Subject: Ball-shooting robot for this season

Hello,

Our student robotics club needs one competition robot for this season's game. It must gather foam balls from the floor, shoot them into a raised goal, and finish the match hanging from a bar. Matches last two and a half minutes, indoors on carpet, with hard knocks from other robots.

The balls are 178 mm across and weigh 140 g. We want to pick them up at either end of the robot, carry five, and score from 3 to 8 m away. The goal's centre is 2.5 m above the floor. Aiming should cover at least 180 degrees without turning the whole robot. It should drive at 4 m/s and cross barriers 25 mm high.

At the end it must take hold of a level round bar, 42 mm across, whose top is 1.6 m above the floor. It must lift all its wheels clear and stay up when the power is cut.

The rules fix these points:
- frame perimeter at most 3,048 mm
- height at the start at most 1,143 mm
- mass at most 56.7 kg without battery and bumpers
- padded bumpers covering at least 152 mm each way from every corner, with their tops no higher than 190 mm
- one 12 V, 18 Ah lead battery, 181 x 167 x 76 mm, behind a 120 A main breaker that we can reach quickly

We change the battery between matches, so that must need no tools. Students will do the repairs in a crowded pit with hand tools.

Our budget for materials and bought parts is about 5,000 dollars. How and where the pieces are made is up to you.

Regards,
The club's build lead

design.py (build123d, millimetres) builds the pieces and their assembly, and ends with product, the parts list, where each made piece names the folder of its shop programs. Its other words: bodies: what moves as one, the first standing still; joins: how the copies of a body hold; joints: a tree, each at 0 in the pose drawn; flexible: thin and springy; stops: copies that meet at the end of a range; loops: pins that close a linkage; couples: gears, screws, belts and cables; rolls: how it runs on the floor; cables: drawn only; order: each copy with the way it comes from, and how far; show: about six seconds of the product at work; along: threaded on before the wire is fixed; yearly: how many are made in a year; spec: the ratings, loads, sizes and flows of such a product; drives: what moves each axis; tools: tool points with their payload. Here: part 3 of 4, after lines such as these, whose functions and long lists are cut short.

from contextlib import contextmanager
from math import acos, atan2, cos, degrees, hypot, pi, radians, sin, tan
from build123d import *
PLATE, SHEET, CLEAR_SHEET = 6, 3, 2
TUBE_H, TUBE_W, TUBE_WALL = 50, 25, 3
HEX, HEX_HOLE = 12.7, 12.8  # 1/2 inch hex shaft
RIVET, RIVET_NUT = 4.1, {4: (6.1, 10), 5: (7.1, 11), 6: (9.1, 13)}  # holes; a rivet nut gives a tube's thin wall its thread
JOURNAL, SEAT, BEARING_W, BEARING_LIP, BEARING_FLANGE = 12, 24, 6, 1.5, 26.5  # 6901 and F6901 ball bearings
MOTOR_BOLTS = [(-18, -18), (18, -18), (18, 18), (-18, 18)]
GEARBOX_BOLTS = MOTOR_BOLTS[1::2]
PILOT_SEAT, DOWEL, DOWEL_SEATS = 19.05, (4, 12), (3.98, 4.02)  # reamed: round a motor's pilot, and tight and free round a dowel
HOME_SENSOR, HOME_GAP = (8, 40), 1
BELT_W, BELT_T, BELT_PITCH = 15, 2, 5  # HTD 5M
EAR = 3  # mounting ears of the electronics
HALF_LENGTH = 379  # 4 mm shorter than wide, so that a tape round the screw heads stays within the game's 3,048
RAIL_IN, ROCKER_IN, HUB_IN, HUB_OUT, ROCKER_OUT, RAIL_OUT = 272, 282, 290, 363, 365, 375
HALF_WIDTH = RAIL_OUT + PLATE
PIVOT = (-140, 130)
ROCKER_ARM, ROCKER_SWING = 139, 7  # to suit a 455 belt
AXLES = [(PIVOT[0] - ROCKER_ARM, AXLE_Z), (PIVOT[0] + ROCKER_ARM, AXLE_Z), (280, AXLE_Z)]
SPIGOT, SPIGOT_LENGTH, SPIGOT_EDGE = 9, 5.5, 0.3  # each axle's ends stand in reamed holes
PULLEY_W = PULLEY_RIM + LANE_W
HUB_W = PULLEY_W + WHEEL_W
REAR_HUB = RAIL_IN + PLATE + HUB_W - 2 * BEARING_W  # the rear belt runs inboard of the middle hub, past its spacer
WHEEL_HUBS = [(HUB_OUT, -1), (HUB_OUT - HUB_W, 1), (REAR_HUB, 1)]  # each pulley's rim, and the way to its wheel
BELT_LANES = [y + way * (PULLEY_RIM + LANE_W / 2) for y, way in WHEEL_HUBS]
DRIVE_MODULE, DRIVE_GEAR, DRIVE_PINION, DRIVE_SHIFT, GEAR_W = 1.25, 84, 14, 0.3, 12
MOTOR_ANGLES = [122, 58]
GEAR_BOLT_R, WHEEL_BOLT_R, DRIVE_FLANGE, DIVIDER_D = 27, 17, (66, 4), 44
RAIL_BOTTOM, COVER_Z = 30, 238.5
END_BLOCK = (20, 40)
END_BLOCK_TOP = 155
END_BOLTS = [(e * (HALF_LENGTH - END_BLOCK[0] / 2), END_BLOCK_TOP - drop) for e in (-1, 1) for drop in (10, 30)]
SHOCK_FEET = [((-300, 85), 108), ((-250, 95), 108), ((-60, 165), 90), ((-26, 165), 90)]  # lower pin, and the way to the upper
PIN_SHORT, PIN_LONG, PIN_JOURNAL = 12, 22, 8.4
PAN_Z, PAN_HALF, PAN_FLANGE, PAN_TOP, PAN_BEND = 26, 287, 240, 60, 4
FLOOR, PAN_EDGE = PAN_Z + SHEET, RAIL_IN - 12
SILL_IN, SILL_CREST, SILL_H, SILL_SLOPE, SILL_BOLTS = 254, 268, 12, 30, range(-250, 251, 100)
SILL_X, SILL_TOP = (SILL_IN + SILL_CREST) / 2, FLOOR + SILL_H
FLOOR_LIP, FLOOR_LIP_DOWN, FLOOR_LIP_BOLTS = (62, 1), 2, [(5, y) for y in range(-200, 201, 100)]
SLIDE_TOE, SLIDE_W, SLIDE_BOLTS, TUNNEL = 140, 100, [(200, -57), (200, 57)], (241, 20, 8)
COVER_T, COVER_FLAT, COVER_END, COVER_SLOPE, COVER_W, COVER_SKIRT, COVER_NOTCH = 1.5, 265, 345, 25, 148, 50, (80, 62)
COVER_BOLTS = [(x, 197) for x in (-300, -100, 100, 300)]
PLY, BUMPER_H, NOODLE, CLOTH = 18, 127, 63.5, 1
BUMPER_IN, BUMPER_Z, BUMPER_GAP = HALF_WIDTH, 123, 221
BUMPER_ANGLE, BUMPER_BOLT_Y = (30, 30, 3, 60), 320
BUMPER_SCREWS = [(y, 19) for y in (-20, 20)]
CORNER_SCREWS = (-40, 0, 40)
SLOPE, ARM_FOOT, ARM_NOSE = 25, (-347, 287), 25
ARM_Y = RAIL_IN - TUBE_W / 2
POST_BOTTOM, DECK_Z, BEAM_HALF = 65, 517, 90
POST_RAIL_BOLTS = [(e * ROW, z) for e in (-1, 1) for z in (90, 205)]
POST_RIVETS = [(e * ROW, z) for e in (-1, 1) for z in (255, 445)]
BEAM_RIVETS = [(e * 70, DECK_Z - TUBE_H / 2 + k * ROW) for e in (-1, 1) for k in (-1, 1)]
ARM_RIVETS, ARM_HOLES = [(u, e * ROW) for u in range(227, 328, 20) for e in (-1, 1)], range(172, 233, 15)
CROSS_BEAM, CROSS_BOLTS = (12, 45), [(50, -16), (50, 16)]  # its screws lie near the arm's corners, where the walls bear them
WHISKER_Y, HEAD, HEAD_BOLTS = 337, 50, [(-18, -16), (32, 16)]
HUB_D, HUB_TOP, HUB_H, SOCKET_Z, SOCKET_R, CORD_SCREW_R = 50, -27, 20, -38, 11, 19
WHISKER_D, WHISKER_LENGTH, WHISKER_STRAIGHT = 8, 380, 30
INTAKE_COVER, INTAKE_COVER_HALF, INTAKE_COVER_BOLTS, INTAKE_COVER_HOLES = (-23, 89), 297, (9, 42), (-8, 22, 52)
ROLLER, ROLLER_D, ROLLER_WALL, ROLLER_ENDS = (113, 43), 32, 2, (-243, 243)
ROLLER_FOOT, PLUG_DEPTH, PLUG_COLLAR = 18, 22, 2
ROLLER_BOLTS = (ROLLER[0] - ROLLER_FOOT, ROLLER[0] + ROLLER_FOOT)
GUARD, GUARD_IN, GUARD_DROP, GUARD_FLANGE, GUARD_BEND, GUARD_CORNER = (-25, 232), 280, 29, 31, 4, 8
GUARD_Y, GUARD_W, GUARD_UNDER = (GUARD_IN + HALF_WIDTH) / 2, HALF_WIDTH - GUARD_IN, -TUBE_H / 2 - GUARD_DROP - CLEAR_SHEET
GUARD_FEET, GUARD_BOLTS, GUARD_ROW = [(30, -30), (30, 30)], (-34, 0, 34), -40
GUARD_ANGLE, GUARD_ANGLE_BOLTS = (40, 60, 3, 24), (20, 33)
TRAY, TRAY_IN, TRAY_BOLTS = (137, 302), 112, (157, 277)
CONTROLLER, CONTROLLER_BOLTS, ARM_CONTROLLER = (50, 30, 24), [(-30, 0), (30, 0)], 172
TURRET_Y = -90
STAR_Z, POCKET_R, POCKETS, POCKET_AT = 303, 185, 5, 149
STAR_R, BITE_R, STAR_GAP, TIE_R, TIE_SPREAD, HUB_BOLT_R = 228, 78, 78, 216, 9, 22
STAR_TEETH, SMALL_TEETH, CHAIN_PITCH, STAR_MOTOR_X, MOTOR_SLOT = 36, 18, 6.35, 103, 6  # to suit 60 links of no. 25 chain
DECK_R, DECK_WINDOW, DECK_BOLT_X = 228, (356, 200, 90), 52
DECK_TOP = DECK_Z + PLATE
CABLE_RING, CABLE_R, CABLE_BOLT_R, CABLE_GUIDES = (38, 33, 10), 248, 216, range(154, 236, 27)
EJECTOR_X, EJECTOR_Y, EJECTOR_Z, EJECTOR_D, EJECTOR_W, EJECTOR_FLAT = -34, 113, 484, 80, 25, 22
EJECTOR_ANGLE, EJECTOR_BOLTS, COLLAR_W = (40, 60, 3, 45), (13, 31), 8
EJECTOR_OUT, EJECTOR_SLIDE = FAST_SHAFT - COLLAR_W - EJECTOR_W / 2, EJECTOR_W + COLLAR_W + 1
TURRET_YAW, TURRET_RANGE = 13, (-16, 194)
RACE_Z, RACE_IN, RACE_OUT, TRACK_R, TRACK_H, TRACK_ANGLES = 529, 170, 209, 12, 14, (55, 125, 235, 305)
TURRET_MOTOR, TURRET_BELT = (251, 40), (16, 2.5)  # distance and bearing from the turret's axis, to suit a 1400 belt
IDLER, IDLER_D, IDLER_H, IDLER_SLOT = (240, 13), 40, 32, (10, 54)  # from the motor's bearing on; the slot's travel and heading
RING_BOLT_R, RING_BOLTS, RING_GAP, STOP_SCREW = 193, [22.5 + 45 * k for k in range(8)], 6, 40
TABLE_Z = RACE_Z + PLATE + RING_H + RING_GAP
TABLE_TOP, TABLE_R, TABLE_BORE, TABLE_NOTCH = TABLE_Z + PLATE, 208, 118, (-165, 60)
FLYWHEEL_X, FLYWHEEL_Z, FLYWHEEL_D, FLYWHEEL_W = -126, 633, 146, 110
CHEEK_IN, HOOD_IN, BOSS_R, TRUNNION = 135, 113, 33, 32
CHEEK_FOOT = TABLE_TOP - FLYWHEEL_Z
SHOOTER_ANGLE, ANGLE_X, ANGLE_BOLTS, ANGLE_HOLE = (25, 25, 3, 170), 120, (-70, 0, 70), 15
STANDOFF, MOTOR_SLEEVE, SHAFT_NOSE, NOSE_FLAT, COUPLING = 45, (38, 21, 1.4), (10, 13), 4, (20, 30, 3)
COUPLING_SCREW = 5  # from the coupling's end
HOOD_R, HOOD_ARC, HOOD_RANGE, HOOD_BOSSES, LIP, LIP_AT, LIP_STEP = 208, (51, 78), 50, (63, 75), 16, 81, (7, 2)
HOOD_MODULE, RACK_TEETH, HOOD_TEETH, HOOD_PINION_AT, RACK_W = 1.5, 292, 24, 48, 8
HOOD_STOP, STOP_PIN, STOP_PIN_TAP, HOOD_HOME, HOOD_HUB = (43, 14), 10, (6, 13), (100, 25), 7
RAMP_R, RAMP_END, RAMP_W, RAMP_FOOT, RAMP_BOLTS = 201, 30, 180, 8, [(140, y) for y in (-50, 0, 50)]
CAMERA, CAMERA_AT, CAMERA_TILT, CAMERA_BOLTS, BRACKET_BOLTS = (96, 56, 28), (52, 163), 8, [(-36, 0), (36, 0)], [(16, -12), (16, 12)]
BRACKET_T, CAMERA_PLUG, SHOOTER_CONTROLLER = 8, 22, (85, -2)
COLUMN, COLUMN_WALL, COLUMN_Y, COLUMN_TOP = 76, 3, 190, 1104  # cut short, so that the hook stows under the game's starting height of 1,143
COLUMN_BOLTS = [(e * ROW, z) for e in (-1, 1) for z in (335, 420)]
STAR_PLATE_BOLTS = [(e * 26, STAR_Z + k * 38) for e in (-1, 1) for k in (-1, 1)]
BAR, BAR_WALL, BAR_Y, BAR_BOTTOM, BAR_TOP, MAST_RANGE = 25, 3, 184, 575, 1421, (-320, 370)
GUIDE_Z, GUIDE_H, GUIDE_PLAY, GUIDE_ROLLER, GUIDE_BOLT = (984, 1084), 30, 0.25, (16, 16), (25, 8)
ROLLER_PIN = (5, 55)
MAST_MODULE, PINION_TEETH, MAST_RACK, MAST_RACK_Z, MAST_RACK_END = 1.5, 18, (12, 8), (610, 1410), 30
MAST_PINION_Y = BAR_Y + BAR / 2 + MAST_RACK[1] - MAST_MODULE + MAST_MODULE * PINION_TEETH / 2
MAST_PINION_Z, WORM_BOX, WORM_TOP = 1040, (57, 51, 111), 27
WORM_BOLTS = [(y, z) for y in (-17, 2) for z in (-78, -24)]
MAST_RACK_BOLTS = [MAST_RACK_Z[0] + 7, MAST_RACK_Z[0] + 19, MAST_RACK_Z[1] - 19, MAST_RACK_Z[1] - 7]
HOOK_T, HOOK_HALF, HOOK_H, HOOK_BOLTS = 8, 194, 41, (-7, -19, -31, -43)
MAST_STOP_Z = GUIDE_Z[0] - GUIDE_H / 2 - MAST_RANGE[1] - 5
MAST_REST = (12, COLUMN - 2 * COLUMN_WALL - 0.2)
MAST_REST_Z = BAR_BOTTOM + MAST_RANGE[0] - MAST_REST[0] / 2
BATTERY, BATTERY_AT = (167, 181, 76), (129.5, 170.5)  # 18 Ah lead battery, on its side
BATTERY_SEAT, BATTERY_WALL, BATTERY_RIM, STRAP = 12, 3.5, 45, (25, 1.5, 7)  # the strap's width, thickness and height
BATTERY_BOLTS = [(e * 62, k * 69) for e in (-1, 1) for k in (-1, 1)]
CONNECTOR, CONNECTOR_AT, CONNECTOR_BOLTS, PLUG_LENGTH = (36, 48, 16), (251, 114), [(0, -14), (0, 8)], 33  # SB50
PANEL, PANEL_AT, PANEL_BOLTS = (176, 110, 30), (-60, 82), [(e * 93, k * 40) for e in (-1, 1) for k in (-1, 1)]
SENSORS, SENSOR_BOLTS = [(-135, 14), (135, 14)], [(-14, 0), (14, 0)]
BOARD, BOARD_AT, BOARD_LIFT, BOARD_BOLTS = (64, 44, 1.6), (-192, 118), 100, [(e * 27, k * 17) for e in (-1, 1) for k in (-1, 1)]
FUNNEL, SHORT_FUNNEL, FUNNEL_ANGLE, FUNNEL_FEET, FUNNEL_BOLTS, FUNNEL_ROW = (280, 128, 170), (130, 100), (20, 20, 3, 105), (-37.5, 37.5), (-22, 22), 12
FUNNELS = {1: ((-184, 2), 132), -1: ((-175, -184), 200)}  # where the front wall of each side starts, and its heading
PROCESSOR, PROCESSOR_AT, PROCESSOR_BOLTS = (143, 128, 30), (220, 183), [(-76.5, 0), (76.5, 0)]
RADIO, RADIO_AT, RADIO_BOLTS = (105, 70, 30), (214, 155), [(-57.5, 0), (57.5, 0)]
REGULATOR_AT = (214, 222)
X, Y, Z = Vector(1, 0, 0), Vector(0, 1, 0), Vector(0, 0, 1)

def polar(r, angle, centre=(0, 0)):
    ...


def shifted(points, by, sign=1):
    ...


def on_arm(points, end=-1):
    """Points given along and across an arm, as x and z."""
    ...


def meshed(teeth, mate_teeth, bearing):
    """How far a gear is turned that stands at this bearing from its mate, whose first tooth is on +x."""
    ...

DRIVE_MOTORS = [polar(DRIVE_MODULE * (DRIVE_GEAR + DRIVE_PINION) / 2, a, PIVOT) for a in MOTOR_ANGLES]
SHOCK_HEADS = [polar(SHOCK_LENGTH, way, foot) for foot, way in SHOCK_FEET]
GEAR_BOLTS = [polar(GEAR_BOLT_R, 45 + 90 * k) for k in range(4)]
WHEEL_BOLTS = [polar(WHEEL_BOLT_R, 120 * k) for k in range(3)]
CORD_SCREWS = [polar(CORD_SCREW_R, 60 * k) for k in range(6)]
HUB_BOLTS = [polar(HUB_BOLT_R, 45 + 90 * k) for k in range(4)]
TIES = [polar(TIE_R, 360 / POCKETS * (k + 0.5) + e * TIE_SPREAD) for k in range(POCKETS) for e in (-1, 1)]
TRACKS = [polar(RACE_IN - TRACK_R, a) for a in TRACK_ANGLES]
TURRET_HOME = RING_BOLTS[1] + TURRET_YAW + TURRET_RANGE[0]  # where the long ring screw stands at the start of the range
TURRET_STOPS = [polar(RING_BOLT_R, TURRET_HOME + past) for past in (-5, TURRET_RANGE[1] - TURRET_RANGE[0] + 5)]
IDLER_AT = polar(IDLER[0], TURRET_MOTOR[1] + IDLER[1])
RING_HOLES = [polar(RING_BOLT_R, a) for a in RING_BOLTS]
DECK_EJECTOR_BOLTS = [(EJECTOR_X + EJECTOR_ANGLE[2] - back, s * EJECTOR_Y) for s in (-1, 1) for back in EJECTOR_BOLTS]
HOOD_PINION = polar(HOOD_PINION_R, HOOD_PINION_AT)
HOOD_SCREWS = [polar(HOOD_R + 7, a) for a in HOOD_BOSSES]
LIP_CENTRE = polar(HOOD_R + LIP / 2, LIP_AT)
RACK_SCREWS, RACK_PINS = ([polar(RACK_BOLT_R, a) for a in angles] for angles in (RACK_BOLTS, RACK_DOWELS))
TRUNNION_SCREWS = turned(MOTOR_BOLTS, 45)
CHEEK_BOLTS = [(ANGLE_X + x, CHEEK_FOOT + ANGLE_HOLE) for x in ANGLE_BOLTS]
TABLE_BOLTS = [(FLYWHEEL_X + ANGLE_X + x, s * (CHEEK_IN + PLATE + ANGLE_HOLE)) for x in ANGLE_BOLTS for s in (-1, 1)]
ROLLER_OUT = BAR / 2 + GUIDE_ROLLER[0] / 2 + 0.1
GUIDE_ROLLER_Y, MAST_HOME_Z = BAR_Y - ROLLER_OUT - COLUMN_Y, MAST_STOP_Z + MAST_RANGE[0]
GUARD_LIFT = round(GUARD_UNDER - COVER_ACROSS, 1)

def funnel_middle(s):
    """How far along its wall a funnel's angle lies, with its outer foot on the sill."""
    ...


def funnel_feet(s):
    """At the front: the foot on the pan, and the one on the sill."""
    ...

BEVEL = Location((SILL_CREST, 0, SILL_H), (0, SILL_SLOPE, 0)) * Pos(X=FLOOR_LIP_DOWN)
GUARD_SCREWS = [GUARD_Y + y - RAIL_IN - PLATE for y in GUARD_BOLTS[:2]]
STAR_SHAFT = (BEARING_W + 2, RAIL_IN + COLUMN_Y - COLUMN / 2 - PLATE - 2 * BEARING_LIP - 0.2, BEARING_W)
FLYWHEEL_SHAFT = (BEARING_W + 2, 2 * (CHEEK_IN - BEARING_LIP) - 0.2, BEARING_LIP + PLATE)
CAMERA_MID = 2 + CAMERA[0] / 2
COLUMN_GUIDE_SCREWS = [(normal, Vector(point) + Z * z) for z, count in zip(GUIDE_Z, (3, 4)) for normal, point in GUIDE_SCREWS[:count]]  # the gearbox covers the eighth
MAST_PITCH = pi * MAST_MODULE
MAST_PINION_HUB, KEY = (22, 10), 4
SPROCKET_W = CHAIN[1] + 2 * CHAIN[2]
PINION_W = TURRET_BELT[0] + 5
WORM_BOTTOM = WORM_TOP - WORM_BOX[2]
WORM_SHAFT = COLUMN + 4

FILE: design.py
# ---- Where every copy goes, in the order of assembly; screws in tapped holes and set screws go in with threadlocker
places, bodies, fasteners = {}, {"frame": []}, {}
joins, joints, couples, loops, stops, drives, rolling, whiskers, orders = [], [], [], [], [], [], [], [], [[]]
SIDES, ENDS = {-1: "left", 1: "right"}, {-1: "front", 1: "rear"}
CONTROLLER_ARMS = [(1, -1), (-1, 1), (1, 1)]  # end and side


def at(origin, z=Z, x=None):
    return Plane(origin=origin, z_dir=z, x_dir=x).location


def copy(piece, place, body="frame"):
    places.setdefault(piece, []).append(place)
    bodies.setdefault(body, []).append(name := f"{piece}-{len(places[piece])}")
    return name


def step(names, way, travel, **how):
    orders[-1].append({"put": names, **(how or ({"from": list(way), "travel": travel} if orders[-1] else {}))})
    return names


def put(piece, place, body="frame", way=None, travel=40, **how):
    """One copy in a step of its own; it comes from its own +z unless a way is given."""
    return step([copy(piece, place, body)], way or place.z_axis.direction, travel, **how)[0]


def put_all(piece, where, body="frame", way=None, travel=40, **how):
    return step([copy(piece, place, body) for place in where], way or where[0].z_axis.direction, travel, **how)


def put_unit(piece, moving_piece, place, body, moving_body, travel=70, moving_place=None):
    """The fixed and the moving part of a motor, which comes from behind."""
    return step([copy(piece, place, body), copy(moving_piece, moving_place or place, moving_body)], -place.z_axis.direction, travel)


def screws(d, length, where, body="frame", kind="ISO7380", travel=0, **how):
    size = f"{d}x{length}" if kind in ("TAPPING", "WOOD") else f"M{d}x{length}"
    piece = {"ISO7380": "Screw", "ISO7380-2": "Flange screw", "ISO4762": "Cap screw", "ISO10642": "Flat screw", "ISO4026": "Set screw", "TAPPING": "Tapping screw", "WOOD": "Wood screw"}[kind] + " " + size
    fasteners[piece] = (kind, d, length, f"{kind} {size}")
    return put_all(piece, where, body, travel=travel or length + 2, **how)


def nuts(d, where, travel=12):
    return put_all(f"Nut M{d}", where, travel=travel)


def rivets(where):
    put_all("Rivet", where, travel=14)


def rivet_nuts(d, where, tube, body="frame"):
    joins.extend([nut, tube, "crimp"] for nut in put_all(f"Rivet nut M{d}", where, body, travel=RIVET_NUT[d][1] + 2))


def studs(d, where, sheet):
    """Pressed in from the sheet's far face; the places lie on its near face."""
    joins.extend([stud, sheet, "press"] for stud in put_all(f"Stud M{d}", [place * Pos(Z=-SHEET) for place in where], way=-where[0].z_axis.direction, travel=14))


@contextmanager
def group(name, way=Z, travel=100, **how):
    """What is built aside, and then put in as one."""
    orders.append([])
    yield
    steps = orders.pop()
    first = not orders[-1]
    orders[-1] += [{"group": name, "steps": steps}, {"put": ["@" + name], **({} if first else how or {"from": list(way), "travel": travel})}]


def spots(place, points, z=0):
    return [place * Pos(x, y, z) for x, y in points]


def across(points, y, way):
    """Places at points (x, z) that look along +y or -y."""
    return [at((x, y, z), way * Y, X) for x, z in points]


def upright(y0, y1):
    """For a plate drawn in x and z that lies between y0 and y1."""
    return at((0, max(y0, y1), 0), -Y, X)


def hinge(name, on, place, **more):
    joints.append({"name": name, "type": "hinge", "on": on, "moves": name, "at": list(place.position), "axis": list(more.pop("axis", place.z_axis.direction)), **more})


def bearing(place, housing, shaft, seat_body, shaft_body, flanged=False):
    """Bedded in its seat along its own +z, and on a turning shaft, with removable retaining compound; a wheel's bore is a press fit."""
    kind = "Flanged bearing" if flanged else "Bearing"
    outer, inner = step([copy(f"{kind} outer ring", place, seat_body), copy(f"{kind} inner ring", place * Pos(Z=-BEARING_LIP * flanged), shaft_body)], -place.z_axis.direction, 12)
    joins.append([outer, housing, "press" if housing.startswith(("Wheel-", "Omni wheel-")) else "glue"])
    if shaft:
        joins.append([inner, shaft, "glue"])
    return inner


def hub_bearings(place, width, seats, tube, body, carrier):
    """Two bearings on a dead axle, along the place's +z; spacers shut their inner rings in."""
    bearing(place, seats[0], None, body, carrier)
    put(tube, place * Pos(Z=BEARING_W + 0.05), carrier, travel=width)
    bearing(place * at((0, 0, width), -Z, X), seats[1], None, body, carrier)


def set_screw(hub, z, shaft, body, d=4):
    """Along the hub's +x, onto a shaft of this size."""
    screws(d, 5, [hub * at((shaft / 2 + 5, 0, z), X)], body, "ISO4026")


def sprocket(piece, place, body, way=None):
    name = put(piece, place, body, way)
    set_screw(place, SPROCKET_W + 4, HEX, body)
    return name


def collar(place, body):
    put("Collar", place, body)
    set_screw(place, COLLAR_W / 2, HEX, body)


def between(first, second, lane):
    """For a belt or chain from the first place's axis to the second's."""
    way, run = first.z_axis.direction, second.position - first.position
    return at(first.position + way * lane, way, run - way * run.dot(way))


def home_sensor(face, wall, body="frame"):
    """Screwed in through a wall until its face is here, and locked on the wall's outside."""
    put("Home sensor", face, body, travel=wall + 2)
    put("Thin nut M8", face * Pos(Z=wall), body, travel=HOME_SENSOR[1])


def module(piece, place, bolts, d=4, length=8, body="frame", travel=0):
    """A bought case, screwed down by its ears."""
    put(piece, place, body)
    screws(d, length, spots(place, bolts, EAR), body, travel=travel)


def on_studs(piece, place, bolts, sheet, d=4, depth=12):
    """A case on a sheet's studs, with a locknut on each ear."""
    studs(d, spots(place, bolts), sheet)
    name = put(piece, place)
    nuts(d, spots(place, bolts, EAR), depth)
    return name


def arm_place(end, u=0, y=0, w=0):
    """On an arm: x runs up the slope, z stands out of it."""
    (x, z), = on_arm([(u, w)], end)
    return at((x, y, z), (end * sin(radians(SLOPE)), 0, cos(radians(SLOPE))), (-end * cos(radians(SLOPE)), 0, sin(radians(SLOPE))))


def on_slope(end, side, y, w, thickness):
    """For a sheet on the arms whose own +y points to that side."""
    return arm_place(end, 0, y, w) if side != end else arm_place(end, 0, y, w + thickness) * Rot(180, 0, 0)


def arm_across(end, points, y, way):
    return [at((x, y, z), way * Y, arm_place(end).x_axis.direction) for x, z in on_arm(points, end)]


def fit_guard(end, s, cover):
    """On the drive cover and the gusset; nothing but its flange stands in the whiskers' plane."""
    place, up = arm_place(end, 0, s * GUARD_Y, GUARD_UNDER), arm_place(end).x_axis.direction
    rivet_nuts(5, spots(place, GUARD_FEET, -GUARD_LIFT), cover)
    put_all("Guard spacer", spots(place, GUARD_FEET, -GUARD_LIFT), travel=10)
    angle = at(arm_place(end, GUARD[1], s * (RAIL_IN + PLATE), GUARD_ROW).position, s * Y, up.cross(s * Y))
    with group(f"{ENDS[end]} {SIDES[s]} guard", s * Y, 130):
        put("Whisker guard", place)
        put("Guard angle", angle, way=up)
        screws(4, 12, [angle * at((0, -CLEAR_SHEET, out), -Y) for out in GUARD_SCREWS])
        nuts(4, [angle * at((0, GUARD_ANGLE[2], out), Y) for out in GUARD_SCREWS])
    screws(4, 8, spots(angle, [(0, u) for u in GUARD_ANGLE_BOLTS], GUARD_ANGLE[2]))
    screws(5, 35, spots(place, GUARD_FEET, CLEAR_SHEET))


def fit_a_frame(s):
    """Post, arms, deck beam and gusset of one side."""
    put("Post", at((0, s * ARM_Y, 0), -s * X, Z), way=-s * Y)
    screws(5, 10, across(POST_RAIL_BOLTS, s * (RAIL_IN - TUBE_WALL), -s), travel=36)
    inner = None
    with group(f"{SIDES[s]} A-frame", s * Y, 60):
        gusset = put("Gusset", upright(s * RAIL_IN, s * (RAIL_IN + PLATE)))
        if s < 0:
            inner = bearing(across([(0, STAR_Z)], -RAIL_IN, -1)[0], gusset, None, "frame", "ball wheel", True)
        arms = put_all("Arm", [arm_place(end, y=s * ARM_Y) for end in ENDS], way=-s * Y)
        beam = put("Deck beam", Pos(0, s * ARM_Y, DECK_Z - TUBE_H / 2), way=-s * Y)
        rivets(across(on_arm(ARM_RIVETS) + on_arm(ARM_RIVETS, 1) + BEAM_RIVETS, s * (RAIL_IN + PLATE), s))
        rivet_nuts(5, [Pos(e * DECK_BOLT_X, s * ARM_Y, DECK_Z) for e in ENDS], beam)
        for end, arm in zip(ENDS, arms):
            rivet_nuts(5, [arm_place(end, u, s * ARM_Y, TUBE_H / 2) for u in INTAKE_COVER_BOLTS], arm)
            rivet_nuts(4, [arm_place(end, u, s * ARM_Y, TUBE_H / 2) for u in ROLLER_BOLTS + (TRAY_BOLTS if s > 0 else ())], arm)
            if (end, s) in CONTROLLER_ARMS:
                rivet_nuts(4, arm_across(end, shifted(CONTROLLER_BOLTS, (ARM_CONTROLLER, 0)), s * RAIL_IN, s), arm)
    rivets(across(POST_RIVETS, s * (RAIL_IN + PLATE), s))
    return inner


def fit_shocks(s, rocker):
    """The first two stand inside the inner rail, the others between the rocker's plates."""
    for k, ((foot, lean), head) in enumerate(zip(SHOCK_FEET, SHOCK_HEADS)):
        way, name = -s if k < 2 else s, f"{SIDES[s]} shock {k + 1}"
        ends = [(head, RAIL_IN, PIN_SHORT, "frame"), (foot, ROCKER_IN, PIN_LONG, rocker)] if k < 2 else [(head, RAIL_IN + PLATE, PIN_LONG, "frame"), (foot, ROCKER_IN + PLATE, PIN_SHORT, rocker)]
        pins = [put("Short pin" if length == PIN_SHORT else "Long pin", across([point], s * y, way)[0], body) for point, y, length, body in ends]
        up, eye = Vector(cos(radians(lean)), 0, sin(radians(lean))), s * ends[0][1] + way * ends[0][2]
        top, bottom = at((head[0], eye, head[1]), way * Y, -up), at((foot[0], eye, foot[1]), way * Y, up)
        kind = "Front" if k < 2 else "Middle"
        step([copy(f"{kind} shock case", top, name), copy(f"{kind} shock rod", bottom, name + " rod")], way * Y, 15)
        for point, y, length, body in ends:
            screws(4, length + 13, across([point], s * y + way * (length + PIN_JOURNAL), way), body)
        hinge(name, "frame", top, range=[-15, 15])
        joints.append({"name": name + " rod", "type": "slide", "on": name, "moves": name + " rod", "at": list(top.position), "axis": list(up), "range": [-22, 22]})
        loops.append({"between": [name + " rod", rocker], "at": list(bottom.position), "axis": list(Y)})
        if k == 0:
            stops.extend({"joint": rocker, "at": e * ROCKER_SWING, "between": [pins[1], f"Inner rail-{len(places['Inner rail'])}"]} for e in (-1, 1))


def fit_wheels(s, rocker):
    """The belts are hung on the drive pulley and the wheels set into them; then all four hubs go onto their axles together. Returns the gear."""
    side, out = SIDES[s], s * Y
    drive, hub = f"{side} drive", across([PIVOT], s * (HUB_IN + GEAR_W), s)[0]
    carriers, belts = [rocker, rocker, "frame"], {}
    with group(f"{side} wheels", out, 110):
        gear = put("Drive gear", upright(s * HUB_IN, s * (HUB_IN + GEAR_W)) * Pos(*PIVOT), drive)
        drive_pulley = put("Drive pulley", hub, drive)
        screws(4, 14, spots(hub, GEAR_BOLTS, DRIVE_FLANGE[1]), drive, "ISO10642")
        hub_bearings(hub * Pos(Z=-GEAR_W), HUB_OUT - HUB_IN, (gear, drive_pulley), "Drive spacer", drive, "frame")
        for k in (2, 1, 0):
            place = between(hub, across([AXLES[k]], 0, s)[0], BELT_LANES[k] - BELT_W / 2 - HUB_IN - GEAR_W)
            slide = -0.95 * Vector(AXLES[k][0] - PIVOT[0], 0, AXLES[k][1] - PIVOT[1])  # its wide end passes the dividers
            belts[k] = put("Rocker belt" if k < 2 else "Rear belt", place, carriers[k], path=[list(slide), list(out * 70)])
        hinge(drive, "frame", hub, axis=Y)
        for k, which in enumerate(("front", "middle", "rear")):
            wheel, (y, way) = f"{side} {which} wheel", WHEEL_HUBS[k]
            place = across([AXLES[k]], s * y, s * way)[0]
            wheel_pulley = put("Wheel pulley", place, wheel, -s * way * Y)
            tyre = put("Wheel" if k < 2 else "Omni wheel", place * Pos(Z=PULLEY_W), wheel)  # the rear one rolls sideways in a turn
            screws(4.2, 16, spots(place, WHEEL_BOLTS, PULLEY_W + PLATE), wheel, "TAPPING")
            hub_bearings(place, HUB_W, (wheel_pulley, tyre), "Hub spacer", wheel, carriers[k])
            hinge(wheel, carriers[k], place, axis=Y)
            couples.append({"follows": wheel, "drive": drive, "between": [wheel_pulley, drive_pulley], "belt": belts[k]})
            rolling.append([wheel, tyre])
    return gear

def fit_side(s):
    """A drive pod, stacked from its inner rail outward, with its A-frame."""
    side, out = SIDES[s], s * Y
    rocker, drive = f"{side} rocker", f"{side} drive"

    def rocker_plate(y, flange):
        plate = put("Rocker plate", upright(s * y, s * (y + PLATE)) * Pos(*PIVOT), rocker)
        place = across([PIVOT], s * (y + PLATE * (flange > 0)), -s * flange)[0]
        joins.append([put("Bush", place, rocker, flange * out, 15), plate, "press"])

    put("Inner rail", upright(s * RAIL_IN, s * (RAIL_IN + PLATE)))
    motors, pinions = [], []
    for k, (point, angle) in enumerate(zip(DRIVE_MOTORS, MOTOR_ANGLES)):
        rotor, place = f"{side} motor {k + 1}", across([point], s * RAIL_IN, s)[0]
        turn = place * Rot(Z=-s * meshed(DRIVE_PINION, DRIVE_GEAR, angle))
        motors.append(put_unit("Falcon motor", "Falcon rotor", place, "frame", rotor, 40, turn))
        screws(5, 14, across(shifted(GEARBOX_BOLTS, point), s * (RAIL_IN + PLATE), s))
        pinions.append(put("Motor pinion", turn * Pos(Z=HUB_IN - RAIL_IN), rotor))
        joins.append([pinions[k], motors[k][1], "press"])
        hinge(rotor, "frame", place, axis=Y)
    put_all("Rail axle", across([PIVOT, AXLES[2]], s * (RAIL_IN + PLATE - SPIGOT_LENGTH), s))
    screws(6, 12, across([PIVOT, AXLES[2]], s * RAIL_IN, -s), kind="ISO7380-2")
    put_all("End block", [at((x, s * (RAIL_IN + PLATE), END_BLOCK_TOP), out, -s * X) for x, _ in END_BOLTS[::2]])
    screws(5, 16, across(END_BOLTS, s * RAIL_IN, -s))
    with group(rocker, out, 110):
        rocker_plate(ROCKER_IN, -1)
        put_all("Rocker axle", across(AXLES[:2], s * (ROCKER_IN + PLATE - SPIGOT_LENGTH), s), rocker)
        screws(6, 12, across(AXLES[:2], s * ROCKER_IN, -s), rocker, "ISO7380-2")
    hinge(rocker, "frame", across([PIVOT], s * (HUB_IN + GEAR_W), s)[0], axis=Y, range=[-ROCKER_SWING, ROCKER_SWING], holds_by="load")  # the ground sets it, and the shocks' springs centre it
    put("Thin spacer", across([PIVOT], s * (ROCKER_IN + PLATE + 0.1), s)[0], travel=100)
    put_all("Rocker spacer", across(AXLES[:2], s * (ROCKER_IN + PLATE + 0.1), s), rocker, travel=100)
    put("Hub spacer", across(AXLES[2:], s * (RAIL_IN + PLATE + 0.1), s)[0], travel=110)
    gear = fit_wheels(s, rocker)
    couples.extend({"follows": f"{side} motor {k + 1}", "drive": drive, "ratio": -DRIVE_GEAR / DRIVE_PINION, "between": [pinion, gear]} for k, pinion in enumerate(pinions))
    drives.append({"joint": drive, "by": motors[0], "rated": 7, "peak": 26, "speed": 6300, "brake": False})
    star_bearing = fit_a_frame(s)
    fit_shocks(s, rocker)
    put("Thin spacer", across([PIVOT], s * HUB_OUT, s)[0])
    put_all("Thin spacer", across(AXLES[:2], s * HUB_OUT, s), rocker)
    put("Wide spacer", across(AXLES[2:], s * (REAR_HUB + HUB_W), s)[0])
    with group(f"{side} outer rocker", out, 30):
        rocker_plate(ROCKER_OUT, 1)
    screws(6, 12, across(AXLES[:2], s * (ROCKER_OUT + PLATE), s), rocker, "ISO7380-2")
    put("Outer rail", upright(s * RAIL_OUT, s * HALF_WIDTH), way=out)
    screws(6, 12, across([PIVOT, AXLES[2]], s * HALF_WIDTH, s), kind="ISO7380-2")
    screws(5, 16, across(END_BOLTS, s * HALF_WIDTH, s))
    cover = put("Drive cover", at((0, s * (HALF_WIDTH + COVER_T), COVER_Z), Z, -s * X), way=out, travel=160)
    screws(4, 8, across(COVER_BOLTS, s * (HALF_WIDTH + COVER_T), s))
    for end in ENDS:
        fit_guard(end, s, cover)
    return star_bearing


def fit_climber():
    column_at, bar_at = Pos(0, COLUMN_Y, 0), Pos(0, BAR_Y, 0)
    axis = at((-COLUMN / 2, MAST_PINION_Y, MAST_PINION_Z), X, Y)
    column = put("Column", column_at)
    rivet_nuts(6, across(COLUMN_BOLTS, COLUMN_Y + COLUMN / 2, 1), column)
    rivet_nuts(5, across(STAR_PLATE_BOLTS, COLUMN_Y - COLUMN / 2, -1), column)
    rest = put("Mast rest", at((-MAST_REST[1] / 2, BAR_Y, MAST_REST_Z), X), way=-Z, travel=MAST_REST_Z)
    for e in ENDS:
        screws(6, 16, [at((e * COLUMN / 2, BAR_Y, MAST_REST_Z), e * X)])
    with group("mast", Z, 560):
        bar = put("Mast bar", bar_at, "mast")
        rivet_nuts(4, across([(0, z) for z in MAST_RACK_BOLTS], BAR_Y + BAR / 2, 1), bar, "mast")
        rivet_nuts(6, [at((-BAR / 2, BAR_Y, MAST_STOP_Z), -X)], bar, "mast")
        rack = put("Mast rack", bar_at * Pos(Y=BAR / 2), "mast", Y)
        screws(4, 20, across([(0, z) for z in MAST_RACK_BOLTS], BAR_Y + BAR / 2 + MAST_RACK[1], 1), "mast", "ISO10642")
        guides = []
        for z in GUIDE_Z:
            with group(f"guide at {z}", Z, BAR_TOP - z + 30):
                guides.append(put("Mast guide", column_at * Pos(Z=z)))
                for way, along in ((-Y, X), (-X, Y), (X, Y)):
                    centre = Vector(0, BAR_Y, z) + way * ROLLER_OUT
                    wall = COLUMN / 2 - COLUMN_WALL + (column_at.position - centre).dot(along)
                    put("Guide roller", at(centre - along * GUIDE_ROLLER[1] / 2, along), way=way, travel=25)
                    put("Roller pin", at(centre + along * (wall - ROLLER_PIN[1] - 0.3), along), travel=60)
        stop, = screws(6, 12, [at((-BAR / 2, BAR_Y, MAST_STOP_Z), -X)], "mast", "ISO4762")
        put("Hook", upright(BAR_Y - BAR / 2 + BAR_WALL, BAR_Y - BAR / 2 + BAR_WALL + HOOK_T) * Pos(Y=BAR_TOP), "mast", Z, 60)
        screws(4, 12, across([(0, BAR_TOP + z) for z in HOOK_BOLTS], BAR_Y - BAR / 2, -1), "mast", "ISO10642")
    for normal in (-Y, -X):
        screws(6.3, 16, [column_at * at(point, normal) for way, point in COLUMN_GUIDE_SCREWS if way == normal], kind="TAPPING")
    home_sensor(at((-BAR / 2 - 6 - HOME_GAP, BAR_Y, MAST_HOME_Z), -X), (COLUMN - BAR) / 2 - 6 - HOME_GAP)  # it sees the stop screw's head when the mast is stowed
    joins.append([put("Bush", axis * at((0, 0, COLUMN), -Z), way=X, travel=15), column, "press"])
    hub = axis * Pos(Z=(COLUMN - MAST_RACK[0]) / 2)  # a key drives it, and the set screw locates it
    pinion = put("Mast pinion", hub, "mast pinion", Y)
    box = Pos(axis.position)
    rivet_nuts(5, [box * at((0, y, z), -X) for y, z in WORM_BOLTS], column)
    below = box * Pos(-WORM_BOX[0] / 2 - 2, 0, WORM_BOTTOM)
    unit = step([copy("Worm gearbox", box), copy("Worm output", axis, "mast pinion"), copy("Worm adapter", below), copy("Worm motor", below * Pos(Z=-22))], -X, WORM_SHAFT + 10)
    screws(5, 70, [box * at((-WORM_BOX[0], y, z), -X) for y, z in WORM_BOLTS], kind="ISO4762")
    set_screw(hub, MAST_RACK[0] + MAST_PINION_HUB[1] / 2, JOURNAL - 0.02, "mast pinion", 5)
    joints.append({"name": "mast", "type": "slide", "on": "frame", "moves": "mast", "at": [0, BAR_Y, COLUMN_TOP], "axis": list(Z), "range": list(MAST_RANGE)})
    hinge("mast pinion", "frame", axis)
    couples.append({"follows": "mast pinion", "drive": "mast", "ratio": -360 / (MAST_PITCH * PINION_TEETH), "between": [pinion, rack]})
    stops.extend([{"joint": "mast", "at": MAST_RANGE[0], "between": [bar, rest]}, {"joint": "mast", "at": MAST_RANGE[1], "between": [stop, guides[0]]}])
    drives.append({"joint": "mast", "by": unit[:2], "rated": 900, "peak": 2500, "speed": 220, "brake": True})


def fit_sill(pan, end):
    place = Pos(Z=FLOOR) * Rot(Z=90 - 90 * end)
    with group(f"{ENDS[end]} sill", Z, 20):
        put("Sill", place)
        put("Floor lip", place * BEVEL)
        screws(4, 6, spots(place * BEVEL, FLOOR_LIP_BOLTS, FLOOR_LIP[1]))
    screws(4, 12, [place * at((SILL_X, y, -SHEET), -Z) for y in SILL_BOLTS], kind="ISO10642")
    on_studs("Ball slide", Pos(Y=TURRET_Y) * place, SLIDE_BOLTS, pan)
    standoffs = put_all("Clinch standoff", [Pos(-end * funnel_feet(s)[0][0], funnel_feet(s)[0][1], PAN_Z) for s in SIDES], way=-Z, travel=17)
    joins.extend([standoff, pan, "press"] for standoff in standoffs)


def fit_funnel(end, s):
    (x, y), turn = FUNNELS[s]
    along = Vector(-end * cos(radians(turn)), sin(radians(turn)), 0)
    back, start = s * end * along.cross(-Z), Vector(-end * x, y, SILL_TOP)
    angle = at(start + along * funnel_middle(s) + back * CLEAR_SHEET, Z, back.cross(Z))
    with group(f"{ENDS[end]} {SIDES[s]} funnel", Z, 20):
        put("Funnel angle", angle)
        put("Funnel wall" if s > 0 else "Short funnel wall", at(start + back * CLEAR_SHEET * (s == end), along.cross(Z), along), way=-back)
        screws(4, 12, [angle * at((u, -CLEAR_SHEET, FUNNEL_ROW), -Y) for u in FUNNEL_BOLTS])
        nuts(4, [angle * at((u, FUNNEL_ANGLE[2], FUNNEL_ROW), Y) for u in FUNNEL_BOLTS])
    screws(4, 12, spots(angle, [(u, FUNNEL_ROW) for u in FUNNEL_FEET], FUNNEL_ANGLE[2]))


def fit_battery():
    """It goes in last, and is changed without tools: unplugged and unbuckled, it lifts out and leaves over the rear funnel and the bumper's end."""
    place = Pos(*BATTERY_AT, FLOOR)
    put("Battery", place * Pos(Z=BATTERY_SEAT), path=[[0, 0, 100], [0, -31, 0], [0, 0, 32], [70, 0, 20], [380, 0, 0]])
    put("Battery strap", place, in_place="threaded")
    put("Battery plug", places["Battery connector"][0], path=[[0, 0, 12], [0, -100, 0], [0, 0, 40], [250, 0, 0]])


def fit_floor_electrics(pan):
    on_studs("Distribution panel", Pos(*PANEL_AT, FLOOR), PANEL_BOLTS, pan)
    for point in SENSORS:
        on_studs("Ball sensor", Pos(*point, FLOOR), SENSOR_BOLTS, pan, 3)
    board = Pos(*BOARD_AT, FLOOR)
    studs(3, spots(board, BOARD_BOLTS), pan)
    put_all("Board standoff", spots(board, BOARD_BOLTS))
    put("Sensor board", board * Pos(Z=BOARD_LIFT))
    screws(3, 8, spots(board, BOARD_BOLTS, BOARD_LIFT + BOARD[2]))
    on_studs("Battery tray", Pos(*BATTERY_AT, FLOOR), BATTERY_BOLTS, pan, depth=BATTERY_RIM + 15)
    socket = across([CONNECTOR_AT], RAIL_IN, -1)[0]
    put("Battery connector", socket)
    screws(4, 20, spots(socket, CONNECTOR_BOLTS, CONNECTOR[2]))


def fit_ball_wheel():
    face, body = COLUMN_Y - COLUMN / 2, "ball wheel"
    lane = face - PLATE - 5
    with group("ball wheel drive", -Y, 20):
        mount = put("Star mount", upright(face - PLATE, face))
        inner = bearing(across([(0, STAR_Z)], face - PLATE, 1)[0], mount, None, "frame", body, True)
        motor = across([(STAR_MOTOR_X, STAR_Z)], face, -1)[0]
        unit = put_unit("Slow gearmotor", "Slow gearmotor output", motor, "frame", "ball wheel motor")
        screws(5, 14, spots(motor, GEARBOX_BOLTS, PLATE))
        small_at = motor * Pos(Z=face - lane)
        small = sprocket("Small sprocket", small_at, "ball wheel motor")
    screws(5, 16, across(STAR_PLATE_BOLTS, face - PLATE, -1))
    centre = at((0, TURRET_Y, STAR_Z), -Y, X) * Rot(Z=POCKET_AT)
    with group(body, -Y, 30):
        with group("star"):
            stars = []
            for e in (-1, 1):
                with group(f"{SIDES[-e]} star plate", -e * Y, 20):
                    stars.append(put("Star plate", centre * Pos(Z=e * (STAR_GAP + PLATE) / 2 - PLATE / 2), body))
                    hub = centre * at((0, 0, e * (STAR_GAP / 2 + PLATE)), e * Z, X)
                    put("Hex hub", hub, body)
                    screws(4, 12, [hub * at((x, y, -PLATE), -Z) for x, y in HUB_BOLTS], body)
                if e < 0:
                    put_all("Star tie", spots(centre, TIES, -STAR_GAP / 2), body)
                screws(5, 16, [centre * at((x, y, e * (STAR_GAP / 2 + PLATE)), e * Z) for x, y in TIES], body)
        shaft_at = centre * at((0, 0, TURRET_Y + RAIL_IN - BEARING_LIP - 0.1), -Z, X)
        shaft = put("Star shaft", shaft_at * Rot(Z=30), body, -Y, 260)
        for e in (-1, 1):
            set_screw(centre * at((0, 0, e * (STAR_GAP / 2 + PLATE)), e * Z, X), 10, HEX, body)
        large_at = centre * Pos(Z=TURRET_Y - lane)
        large = sprocket("Star sprocket", large_at, body, Y)
        joins.append([put("Magnet", shaft_at * at((0, 0, -STAR_SHAFT[0]), -Z), body), shaft, "glue"])
        for k in (-2, -1, 0, 1):
            pocket = centre * Rot(Z=360 / POCKETS * k) * Pos(X=POCKET_R)
            ball = put("Ball", pocket, body, pocket.x_axis.direction, 150)
            joins.extend([ball, star, "snap"] for star in stars)
    joins.append([inner, shaft, "glue"])
    chain = put("Star chain", between(large_at, small_at, 0), in_place="threaded")  # closed by its master link
    hinge(body, "frame", centre)
    hinge("ball wheel motor", "frame", motor)
    couples.append({"follows": "ball wheel motor", "drive": body, "between": [small, large], "belt": chain})
    drives.append({"joint": body, "by": unit, "rated": 10, "peak": 17, "speed": 780, "brake": False})  # at 30 A
    return shaft


DECK = Pos(0, TURRET_Y, 0)
TURRET = DECK * Rot(Z=TURRET_YAW)
SHOOTER = TURRET * Pos(FLYWHEEL_X, 0, FLYWHEEL_Z)


def fit_deck():
    put("Deck", DECK * Pos(Z=DECK_Z))
    for s, side in SIDES.items():
        name = f"{side} ejector"
        put("Ejector bracket", DECK * at((EJECTOR_X + EJECTOR_ANGLE[2], s * EJECTOR_Y, DECK_Z), -Z, -Y))
        screws(5, 10, [DECK * at((x, y, DECK_Z - EJECTOR_ANGLE[2]), -Z) for x, y in DECK_EJECTOR_BOLTS if y * s > 0])
        motor = DECK * at((EJECTOR_X, s * EJECTOR_Y, EJECTOR_Z), X, -Y)
        unit = put_unit("Fast gearmotor", "Fast gearmotor output", motor, "frame", name)
        screws(5, 10, spots(motor, GEARBOX_BOLTS, EJECTOR_ANGLE[2]))
        wheel = motor * Pos(Z=EJECTOR_OUT) * Rot(Z=90 - 90 * s)
        collar(wheel * Pos(Z=-EJECTOR_W / 2 - COLLAR_W), name)
        put("Ejector wheel", wheel, name, path=[[EJECTOR_SLIDE, 0, 0], [0, 0, -100]])
        collar(wheel * Pos(Z=EJECTOR_W / 2), name)
        hinge(name, "frame", motor, axis=-s * X)  # forward, it throws the ball up
        drives.append({"joint": name, "by": unit, "rated": 1, "peak": 2.8, "speed": 7900, "brake": False})  # at 15 A and at 40 A
    guides = [DECK * Rot(Z=angle) * Pos(Z=DECK_Z) for angle in CABLE_GUIDES]
    put_all("Cable guide", guides, way=-Z)
    screws(4, 8, [place * at((CABLE_BOLT_R, 0, -EAR), -Z) for place in guides])
    motor = DECK * Pos(*polar(*TURRET_MOTOR), DECK_Z)
    unit = put_unit("Slow gearmotor", "Slow gearmotor output", motor, "frame", "turret motor")
    screws(5, 14, spots(motor, GEARBOX_BOLTS, PLATE))
    screws(5, 6, spots(DECK, TURRET_STOPS, DECK_TOP), kind="ISO4762")
    tip = TABLE_TOP - STOP_SCREW - HOME_GAP
    home_sensor(DECK * at((*polar(RING_BOLT_R, TURRET_HOME), tip), -Z), tip - DECK_Z)  # it sees the long ring screw
    hinge("turret motor", "frame", motor)
    drives.append({"joint": "turret", "by": unit, "rated": 30, "peak": 70, "speed": 210, "brake": False})  # the current is limited to what the belt bears
    return motor


def fit_hood():
    """Returns the pinion and the left stop pin."""
    pins, flat = [], SHOOTER * upright(0, 0)  # x back, y up, z to the left
    put("Hood shell", flat, "hood")
    for s in SIDES:
        put("Hood plate", SHOOTER * upright(s * HOOD_IN, s * (HOOD_IN + PLATE)), "hood", s * SHOOTER.y_axis.direction)
        screws(4.2, 16, [SHOOTER * p for p in across(HOOD_SCREWS, s * (HOOD_IN + PLATE), s)], "hood", "TAPPING")
        stop = polar(*HOOD_STOP)
        pins.append(put("Stop pin", SHOOTER * across([stop], s * (HOOD_IN + PLATE), s)[0], "hood"))
        screws(6, 16, [SHOOTER * across([stop], s * HOOD_IN, -s)[0]], "hood")
    lip = flat * Pos(*LIP_CENTRE) * Rot(Z=LIP_AT)
    put("Hood lip", lip, "hood", lip.x_axis.direction)
    for s in SIDES:
        screws(5, 16, [SHOOTER * p for p in across([LIP_CENTRE], s * (HOOD_IN + PLATE), s)], "hood")
    motor = flat * Pos(*HOOD_PINION, HOOD_IN) * Rot(Z=HOOD_PINION_AT)
    turn = flat * Pos(*HOOD_PINION, HOOD_IN) * Rot(Z=meshed(HOOD_TEETH, RACK_TEETH, HOOD_PINION_AT))
    unit = put_unit("Hood gearmotor", "Hood gearmotor output", motor, "hood", "hood motor", 30, turn * Rot(Z=30))
    screws(5, 14, spots(motor, GEARBOX_BOLTS, PLATE), "hood")
    hub = turn * at((0, 0, CHEEK_IN - HOOD_IN - 0.5), -Z, X)
    pinion = put("Hood pinion", hub, "hood motor", turn.z_axis.direction)
    set_screw(hub * Rot(Z=90), RACK_W + HOOD_HUB / 2, HEX, "hood motor")
    put("Grommet", SHOOTER * across([HOOD_PINION], HOOD_IN, 1)[0], "hood", travel=12)  # the motor's leads leave by the other plate's seat
    bracket = flat * Pos(*CAMERA_AT, HOOD_IN + PLATE) * Rot(Z=-CAMERA_TILT)
    put("Camera bracket", bracket, "hood")
    screws(4, 14, spots(bracket, BRACKET_BOLTS, BRACKET_T), "hood")
    camera = bracket * at((0, 0, CAMERA_MID), -X, Z)
    put("Camera", camera, "hood")
    screws(4, 14, [camera * at((x, y, -BRACKET_T), -Z) for x, y in CAMERA_BOLTS], "hood")
    hinge("hood", "turret", flat, axis=SHOOTER.y_axis.direction, range=[0, HOOD_RANGE])
    hinge("hood motor", "hood", motor, axis=SHOOTER.y_axis.direction)
    drives.append({"joint": "hood", "by": unit, "rated": 15, "peak": 40, "speed": 125, "brake": False})  # through 608 to 1, the motor's own friction holds it up
    return pinion, pins[0]


def fit_cheek(s):
    """A side of the shooter, with the flywheel's bearing and the hood's trunnion."""
    cheek = put("Shooter cheek", SHOOTER * upright(s * CHEEK_IN, s * (CHEEK_IN + PLATE)), "turret")
    outside = SHOOTER * across([(0, 0)], s * (CHEEK_IN + PLATE), s)[0]
    inner = bearing(outside * Pos(Z=-PLATE), cheek, None, "turret", "flywheel", True)
    put("Shooter angle", SHOOTER * at((ANGLE_X, s * (CHEEK_IN + PLATE), CHEEK_FOOT), Z, s * X), "turret", outside.z_axis.direction)
    screws(5, 10, [SHOOTER * p for p in across(CHEEK_BOLTS, s * (CHEEK_IN + PLATE + SHOOTER_ANGLE[2]), s)], "turret")
    trunnion = outside * at((0, 0, -PLATE), -Z, X)
    put("Trunnion", trunnion, "turret")
    screws(4.2, 16, spots(outside, TRUNNION_SCREWS), "turret", "TAPPING")
    return cheek, inner, outside


def fit_shooter():
    right, axis = SHOOTER.y_axis.direction, SHOOTER * at((0, 0, 0), Y, -X)
    turn = axis * Rot(Z=90)
    coupling = turn * Pos(Z=CHEEK_IN + PLATE + COUPLING[2])
    put("Turret table", TURRET * Pos(Z=TABLE_Z), "turret")
    put("Ball ramp", SHOOTER * upright(0, 0), "turret", Z)
    screws(5, 14, spots(TURRET, RAMP_BOLTS, TABLE_TOP + RAMP_FOOT), "turret")
    with group("right cheek"):
        _, far_bearing, outside = fit_cheek(1)
        put_all("Motor standoff", spots(outside, MOTOR_BOLTS), "turret")
        with group("flywheel motor", right, 50):
            unit = put_unit("Falcon motor", "Falcon rotor", outside * at((0, 0, STANDOFF), -Z, X), "turret", "flywheel", 40, turn * at((0, 0, CHEEK_IN + PLATE + STANDOFF), -Z, X))
            put("Motor sleeve", turn * Pos(Z=CHEEK_IN + PLATE - MOTOR_SLEEVE[2]), "turret", -right)
            joins.append([put("Coupling", coupling, "flywheel", -right), unit[1], "press"])
        screws(5, 60, spots(outside * at((0, 0, -PLATE), -Z, X), MOTOR_BOLTS), "turret", "ISO4762", travel=85)
    screws(5, 10, spots(TURRET, TABLE_BOLTS[1::2], TABLE_TOP + SHOOTER_ANGLE[2]), "turret")
    with group("hood", -right, 20):
        pinion, pin = fit_hood()
    put("Flywheel", axis, "flywheel", Z - SHOOTER.x_axis.direction, 150)
    shaft = put("Flywheel shaft", turn * Pos(Z=-FLYWHEEL_SHAFT[1] / 2), "flywheel", -right, 310)
    with group("left cheek", -right, 30):
        cheek, near_bearing, outside = fit_cheek(-1)
        joins.extend([dowel, cheek, "press"] for dowel in put_all("Dowel", spots(outside, RACK_PINS, -DOWEL[1] - 0.5), "turret", right, 14))
        rack = put("Hood rack", SHOOTER * upright(-CHEEK_IN, RACK_W - CHEEK_IN), "turret", right)
        screws(6, 12, spots(outside, RACK_SCREWS), "turret", "ISO7380-2")
        module("Motor controller", outside * Pos(*SHOOTER_CONTROLLER), CONTROLLER_BOLTS, body="turret")
    screws(5, 10, spots(TURRET, TABLE_BOLTS[::2], TABLE_TOP + SHOOTER_ANGLE[2]), "turret")
    reach = CHEEK_IN - HOOD_IN - HOME_GAP
    home_sensor(outside * Pos(*HOOD_HOME, -reach), reach, "turret")  # it sees the hood plate's edge pass
    joins.extend([ring, shaft, "glue"] for ring in (far_bearing, near_bearing))
    for s in SIDES:
        set_screw(axis, s * (FLYWHEEL_W / 2 + 9), HEX, "flywheel")
    screws(4, 5, [coupling * at((NOSE_FLAT + 5, 0, COUPLING_SCREW), X)], "flywheel", "ISO4026", 20)
    hinge("flywheel", "turret", axis, axis=-right)
    stops.extend({"joint": "hood", "at": end, "between": [pin, cheek]} for end in (0, HOOD_RANGE))
    couples.append({"follows": "hood motor", "drive": "hood", "ratio": RACK_TEETH / HOOD_TEETH, "between": [pinion, rack], "planet": True})
    drives.append({"joint": "flywheel", "by": unit, "rated": 0.7, "peak": 4.6, "speed": 36000, "brake": False})


def fit_turret(motor):
    put("Race ring", TURRET * Pos(Z=RACE_Z), "turret")
    for place, angle in zip(spots(DECK, TRACKS, DECK_TOP), TRACK_ANGLES):
        put("Track roller", place, way=-Vector(*polar(1, angle)), travel=10)
    screws(6, 20, spots(DECK, TRACKS, DECK_TOP + TRACK_H))
    ring = put("Turret pulley", TURRET * Pos(Z=RACE_Z + PLATE), "turret")
    pinion_at = motor * at((0, 0, 38.5), -Z, X)
    with group("turret belt", Z, 50):
        pinion = put("Turret pinion", pinion_at, "turret motor")
        band_name = put("Turret belt", between(DECK * Pos(Z=RACE_Z + PLATE), motor, 2), path=[[*polar(15, TURRET_MOTOR[1] + 18), 0], [0, 0, 30]])
    set_screw(pinion_at, PINION_W + 4, HEX, "turret motor")
    idler = DECK * Pos(*IDLER_AT, DECK_TOP)  # pushed in along its slot, it tightens the belt and wraps it round six teeth of the pinion
    put("Belt idler", idler, way=Vector(*polar(1, TURRET_MOTOR[1] + IDLER_SLOT[1])))
    screws(6, 45, [idler * Pos(Z=IDLER_H)])
    nuts(6, [idler * at((0, 0, -PLATE), -Z)])
    put_all("Ring spacer", spots(TURRET, RING_HOLES, TABLE_Z - RING_GAP), "turret")
    with group("shooter", Z, 20):
        fit_shooter()
    screws(5, 35, spots(TURRET, RING_HOLES[2:5], TABLE_TOP), "turret", travel=950)
    screws(5, 35, spots(TURRET, RING_HOLES[5:] + RING_HOLES[:1], TABLE_TOP), "turret")
    screws(5, STOP_SCREW, spots(TURRET, RING_HOLES[1:2], TABLE_TOP), "turret", travel=950)  # its tip is the turret's hard stop
    hinge("turret", "frame", DECK * Pos(Z=RACE_Z), range=list(TURRET_RANGE))
    couples.append({"follows": "turret motor", "drive": "turret", "between": [pinion, ring], "belt": band_name})


def fit_bumper(s):
    out, face = s * Y, BUMPER_IN + PLY
    with group(f"{SIDES[s]} bumper", out, 200):
        side = at((0, s * BUMPER_IN, BUMPER_Z), out, -s * X)
        board = put("Side board", side)
        ends = [at((end * HALF_LENGTH, s * BUMPER_IN, BUMPER_Z), end * X, -out) for end in ENDS]
        end_boards = put_all("End board", ends, way=-out)
        screws(4, 40, spots(side, [(e * (HALF_LENGTH + PLY / 2), y) for e in ENDS for y in CORNER_SCREWS], PLY), kind="WOOD")
        side_foam = [put("Side foam", side * at((-HALF_LENGTH - PLY, up * NOODLE / 2, PLY + NOODLE / 2), X), way=out) for up in (-1, 1)]
        for end, place in zip(ENDS, ends):
            bracket = at((end * HALF_LENGTH, s * BUMPER_BOLT_Y, END_BLOCK_TOP), Z, end * Y)
            put("Bumper bracket", bracket, way=-end * X)
            screws(4, 16, [bracket * at((x, BUMPER_ANGLE[2], z), Y) for x, z in BUMPER_SCREWS], kind="WOOD")
            end_foam = [put("End foam", place * at((-PLY, up * NOODLE / 2, PLY + NOODLE / 2), X), way=end * X) for up in (-1, 1)]
            corner = put("Corner foam", at((end * (HALF_LENGTH + PLY), s * face, BUMPER_Z), end * s * Z, end * X), way=end * X)
            joins.extend([corner, foam, "glue"] for foam in side_foam + end_foam)  # taped
        cloth = put("Side cloth", side, travel=100)
        joins.append([cloth, board, "glue"])  # drawn tight over the foam, each cloth is stuck to the edges of its board
        for place, end_board in zip(ends, end_boards):
            end_cloth = put("End cloth", place, travel=100)
            joins.extend([[end_cloth, end_board, "glue"], [end_cloth, cloth, "sew"]])
    screws(6, 16, [Pos(end * (HALF_LENGTH - END_BLOCK[0] / 2), s * BUMPER_BOLT_Y, END_BLOCK_TOP + BUMPER_ANGLE[2]) for end in ENDS])


# For each hub (end, side): how far it is turned, then how each cord hangs: the roll and the droop of its inner half, and of its outer half
WHISKERS = {
    (-1, -1): (50, [(-25, 77, 1, 5), (-94, 35, 1, 5), (8, 32, -49, 56), (-67, 21, -1, 5), (-155, 69, 12, 15), (177, 86, -15, 5)]),
    (-1, 1): (5, [(-9, 96, -8, 19), (-69, 82, 0, 5), (-47, 38, -13, 6), (-22, 19, -9, 51), (-152, 30, 10, 21), (-149, 83, -1, 5)]),
    (1, -1): (40, [(-53, 68, -61, 79), (-136, 54, -9, 26), (-129, 18, -8, 5), (-139, 10, -7, 90), (-122, 16, -2, 13), (-171, 105, -7, 5)]),
    (1, 1): (30, [(-13, 101, 0, 5), (-68, 57, 0, 5), (-48, 23, 0, 5), (-127, 21, -1, 5), (-113, 62, 0, 5), (-146, 83, 1, 5)]),
}


def hang_whisker(body, socket, angles):
    """The cord leaves its socket along +x."""
    along, half = [socket, socket * Pos(X=WHISKER_STRAIGHT)], (WHISKER_LENGTH - WHISKER_STRAIGHT) / 2
    for roll, droop in (angles[:2], angles[2:]):
        r = half / radians(droop)
        along.append(along[-1] * Rot(X=roll) * Pos(Y=r) * Rot(Z=droop) * Pos(Y=-r))
    whiskers.append({"d": WHISKER_D, "finish": "black rubber", "through": [[body, list(place.position), list(place.x_axis.direction)] for place in along]})


def fit_whiskers(end, s):
    name, place = f"{ENDS[end]} {SIDES[s]} whiskers", arm_place(end, y=s * WHISKER_Y)
    phase, lie = WHISKERS[end, s]
    turn = place * Rot(Z=phase)
    with group(name, s * Y, 30):
        unit = put_unit("Whisker gearmotor", "Whisker gearmotor output", place, "frame", name, moving_place=turn)
        put("Whisker hub", turn, name, -place.z_axis.direction)
        screws(5, 12, [turn * at((0, 0, HUB_TOP - HUB_H), -Z)], name)
        screws(2.9, 16, [turn * at((x, y, HUB_TOP - HUB_H), -Z) for x, y in CORD_SCREWS], name, "TAPPING")
    screws(5, 70, arm_across(end, HEAD_BOLTS, s * (RAIL_IN - TUBE_W), -s), kind="ISO4762")
    hinge(name, "frame", place, axis=-end * s * place.z_axis.direction)  # forward, it sweeps balls inward
    drives.append({"joint": name, "by": unit, "rated": 2, "peak": 8, "speed": 3100, "brake": False})
    for k, angles in enumerate(lie):
        hang_whisker(name, turn * Rot(Z=60 * k) * Pos(SOCKET_R, 0, SOCKET_Z), angles)

def fit_intake(end):
    name, normal = f"{ENDS[end]} roller", arm_place(end).z_axis.direction
    inside = RAIL_IN - TUBE_W
    put("Cross beam", arm_place(end, CROSS_BOLTS[0][0]) * Rot(X=90), way=normal, travel=60)
    for s in SIDES:
        screws(5, 40, arm_across(end, CROSS_BOLTS, s * RAIL_IN, s))
    with group(name, normal, 40):
        axis = arm_across(end, [ROLLER], 0, 1)[0]
        tube = put("Roller tube", axis, name)
        for s, y in zip(SIDES, ROLLER_ENDS):
            plug = put("Idle plug", arm_across(end, [ROLLER], y - s * PLUG_DEPTH, s)[0], name)
            joins.append([plug, tube, "glue"])
            with group(f"{name} {SIDES[s]} bracket", s * Y, 60):
                place = at(axis.position + s * inside * Y, s * Y, normal.cross(s * Y))
                bearing(place, put("Roller bracket", place), plug, "frame", name)
    screws(4, 14, [arm_place(end, u, s * ARM_Y, TUBE_H / 2 + 5) for u in ROLLER_BOLTS for s in SIDES])
    hinge(name, "frame", axis, axis=Y)
    for s in SIDES:
        put("Head spacer", arm_place(end, y=s * (RAIL_IN + WHISKER_Y - HEAD / 2) / 2) * Rot(X=90), way=s * Y)
        fit_whiskers(end, s)
    put("Intake cover", on_slope(end, 1, 0, TUBE_H / 2, SHEET), way=normal)
    screws(5, 14, [arm_place(end, u, s * ARM_Y, TUBE_H / 2 + SHEET) for u in INTAKE_COVER_BOLTS for s in SIDES])
    with group(f"{ENDS[end]} tray", normal, 15):
        tray = put("Tray", on_slope(end, 1, 0, TUBE_H / 2, SHEET))
        if end < 0:
            place = arm_place(end, *PROCESSOR_AT, TUBE_H / 2 + SHEET)
            processor = on_studs("Processor", place, PROCESSOR_BOLTS, tray)
            joins.append([put("Gyro", place * Pos(-20, -5, PROCESSOR[2]), travel=15), processor, "glue"])  # plugged into its port and taped
        else:
            on_studs("Radio", arm_place(end, *RADIO_AT, TUBE_H / 2 + SHEET), RADIO_BOLTS, tray)
            on_studs("Regulator", arm_place(end, *REGULATOR_AT, TUBE_H / 2 + SHEET), CONTROLLER_BOLTS, tray)
    screws(4, 12, [arm_place(end, u, ARM_Y, TUBE_H / 2 + SHEET) for u in TRAY_BOLTS])
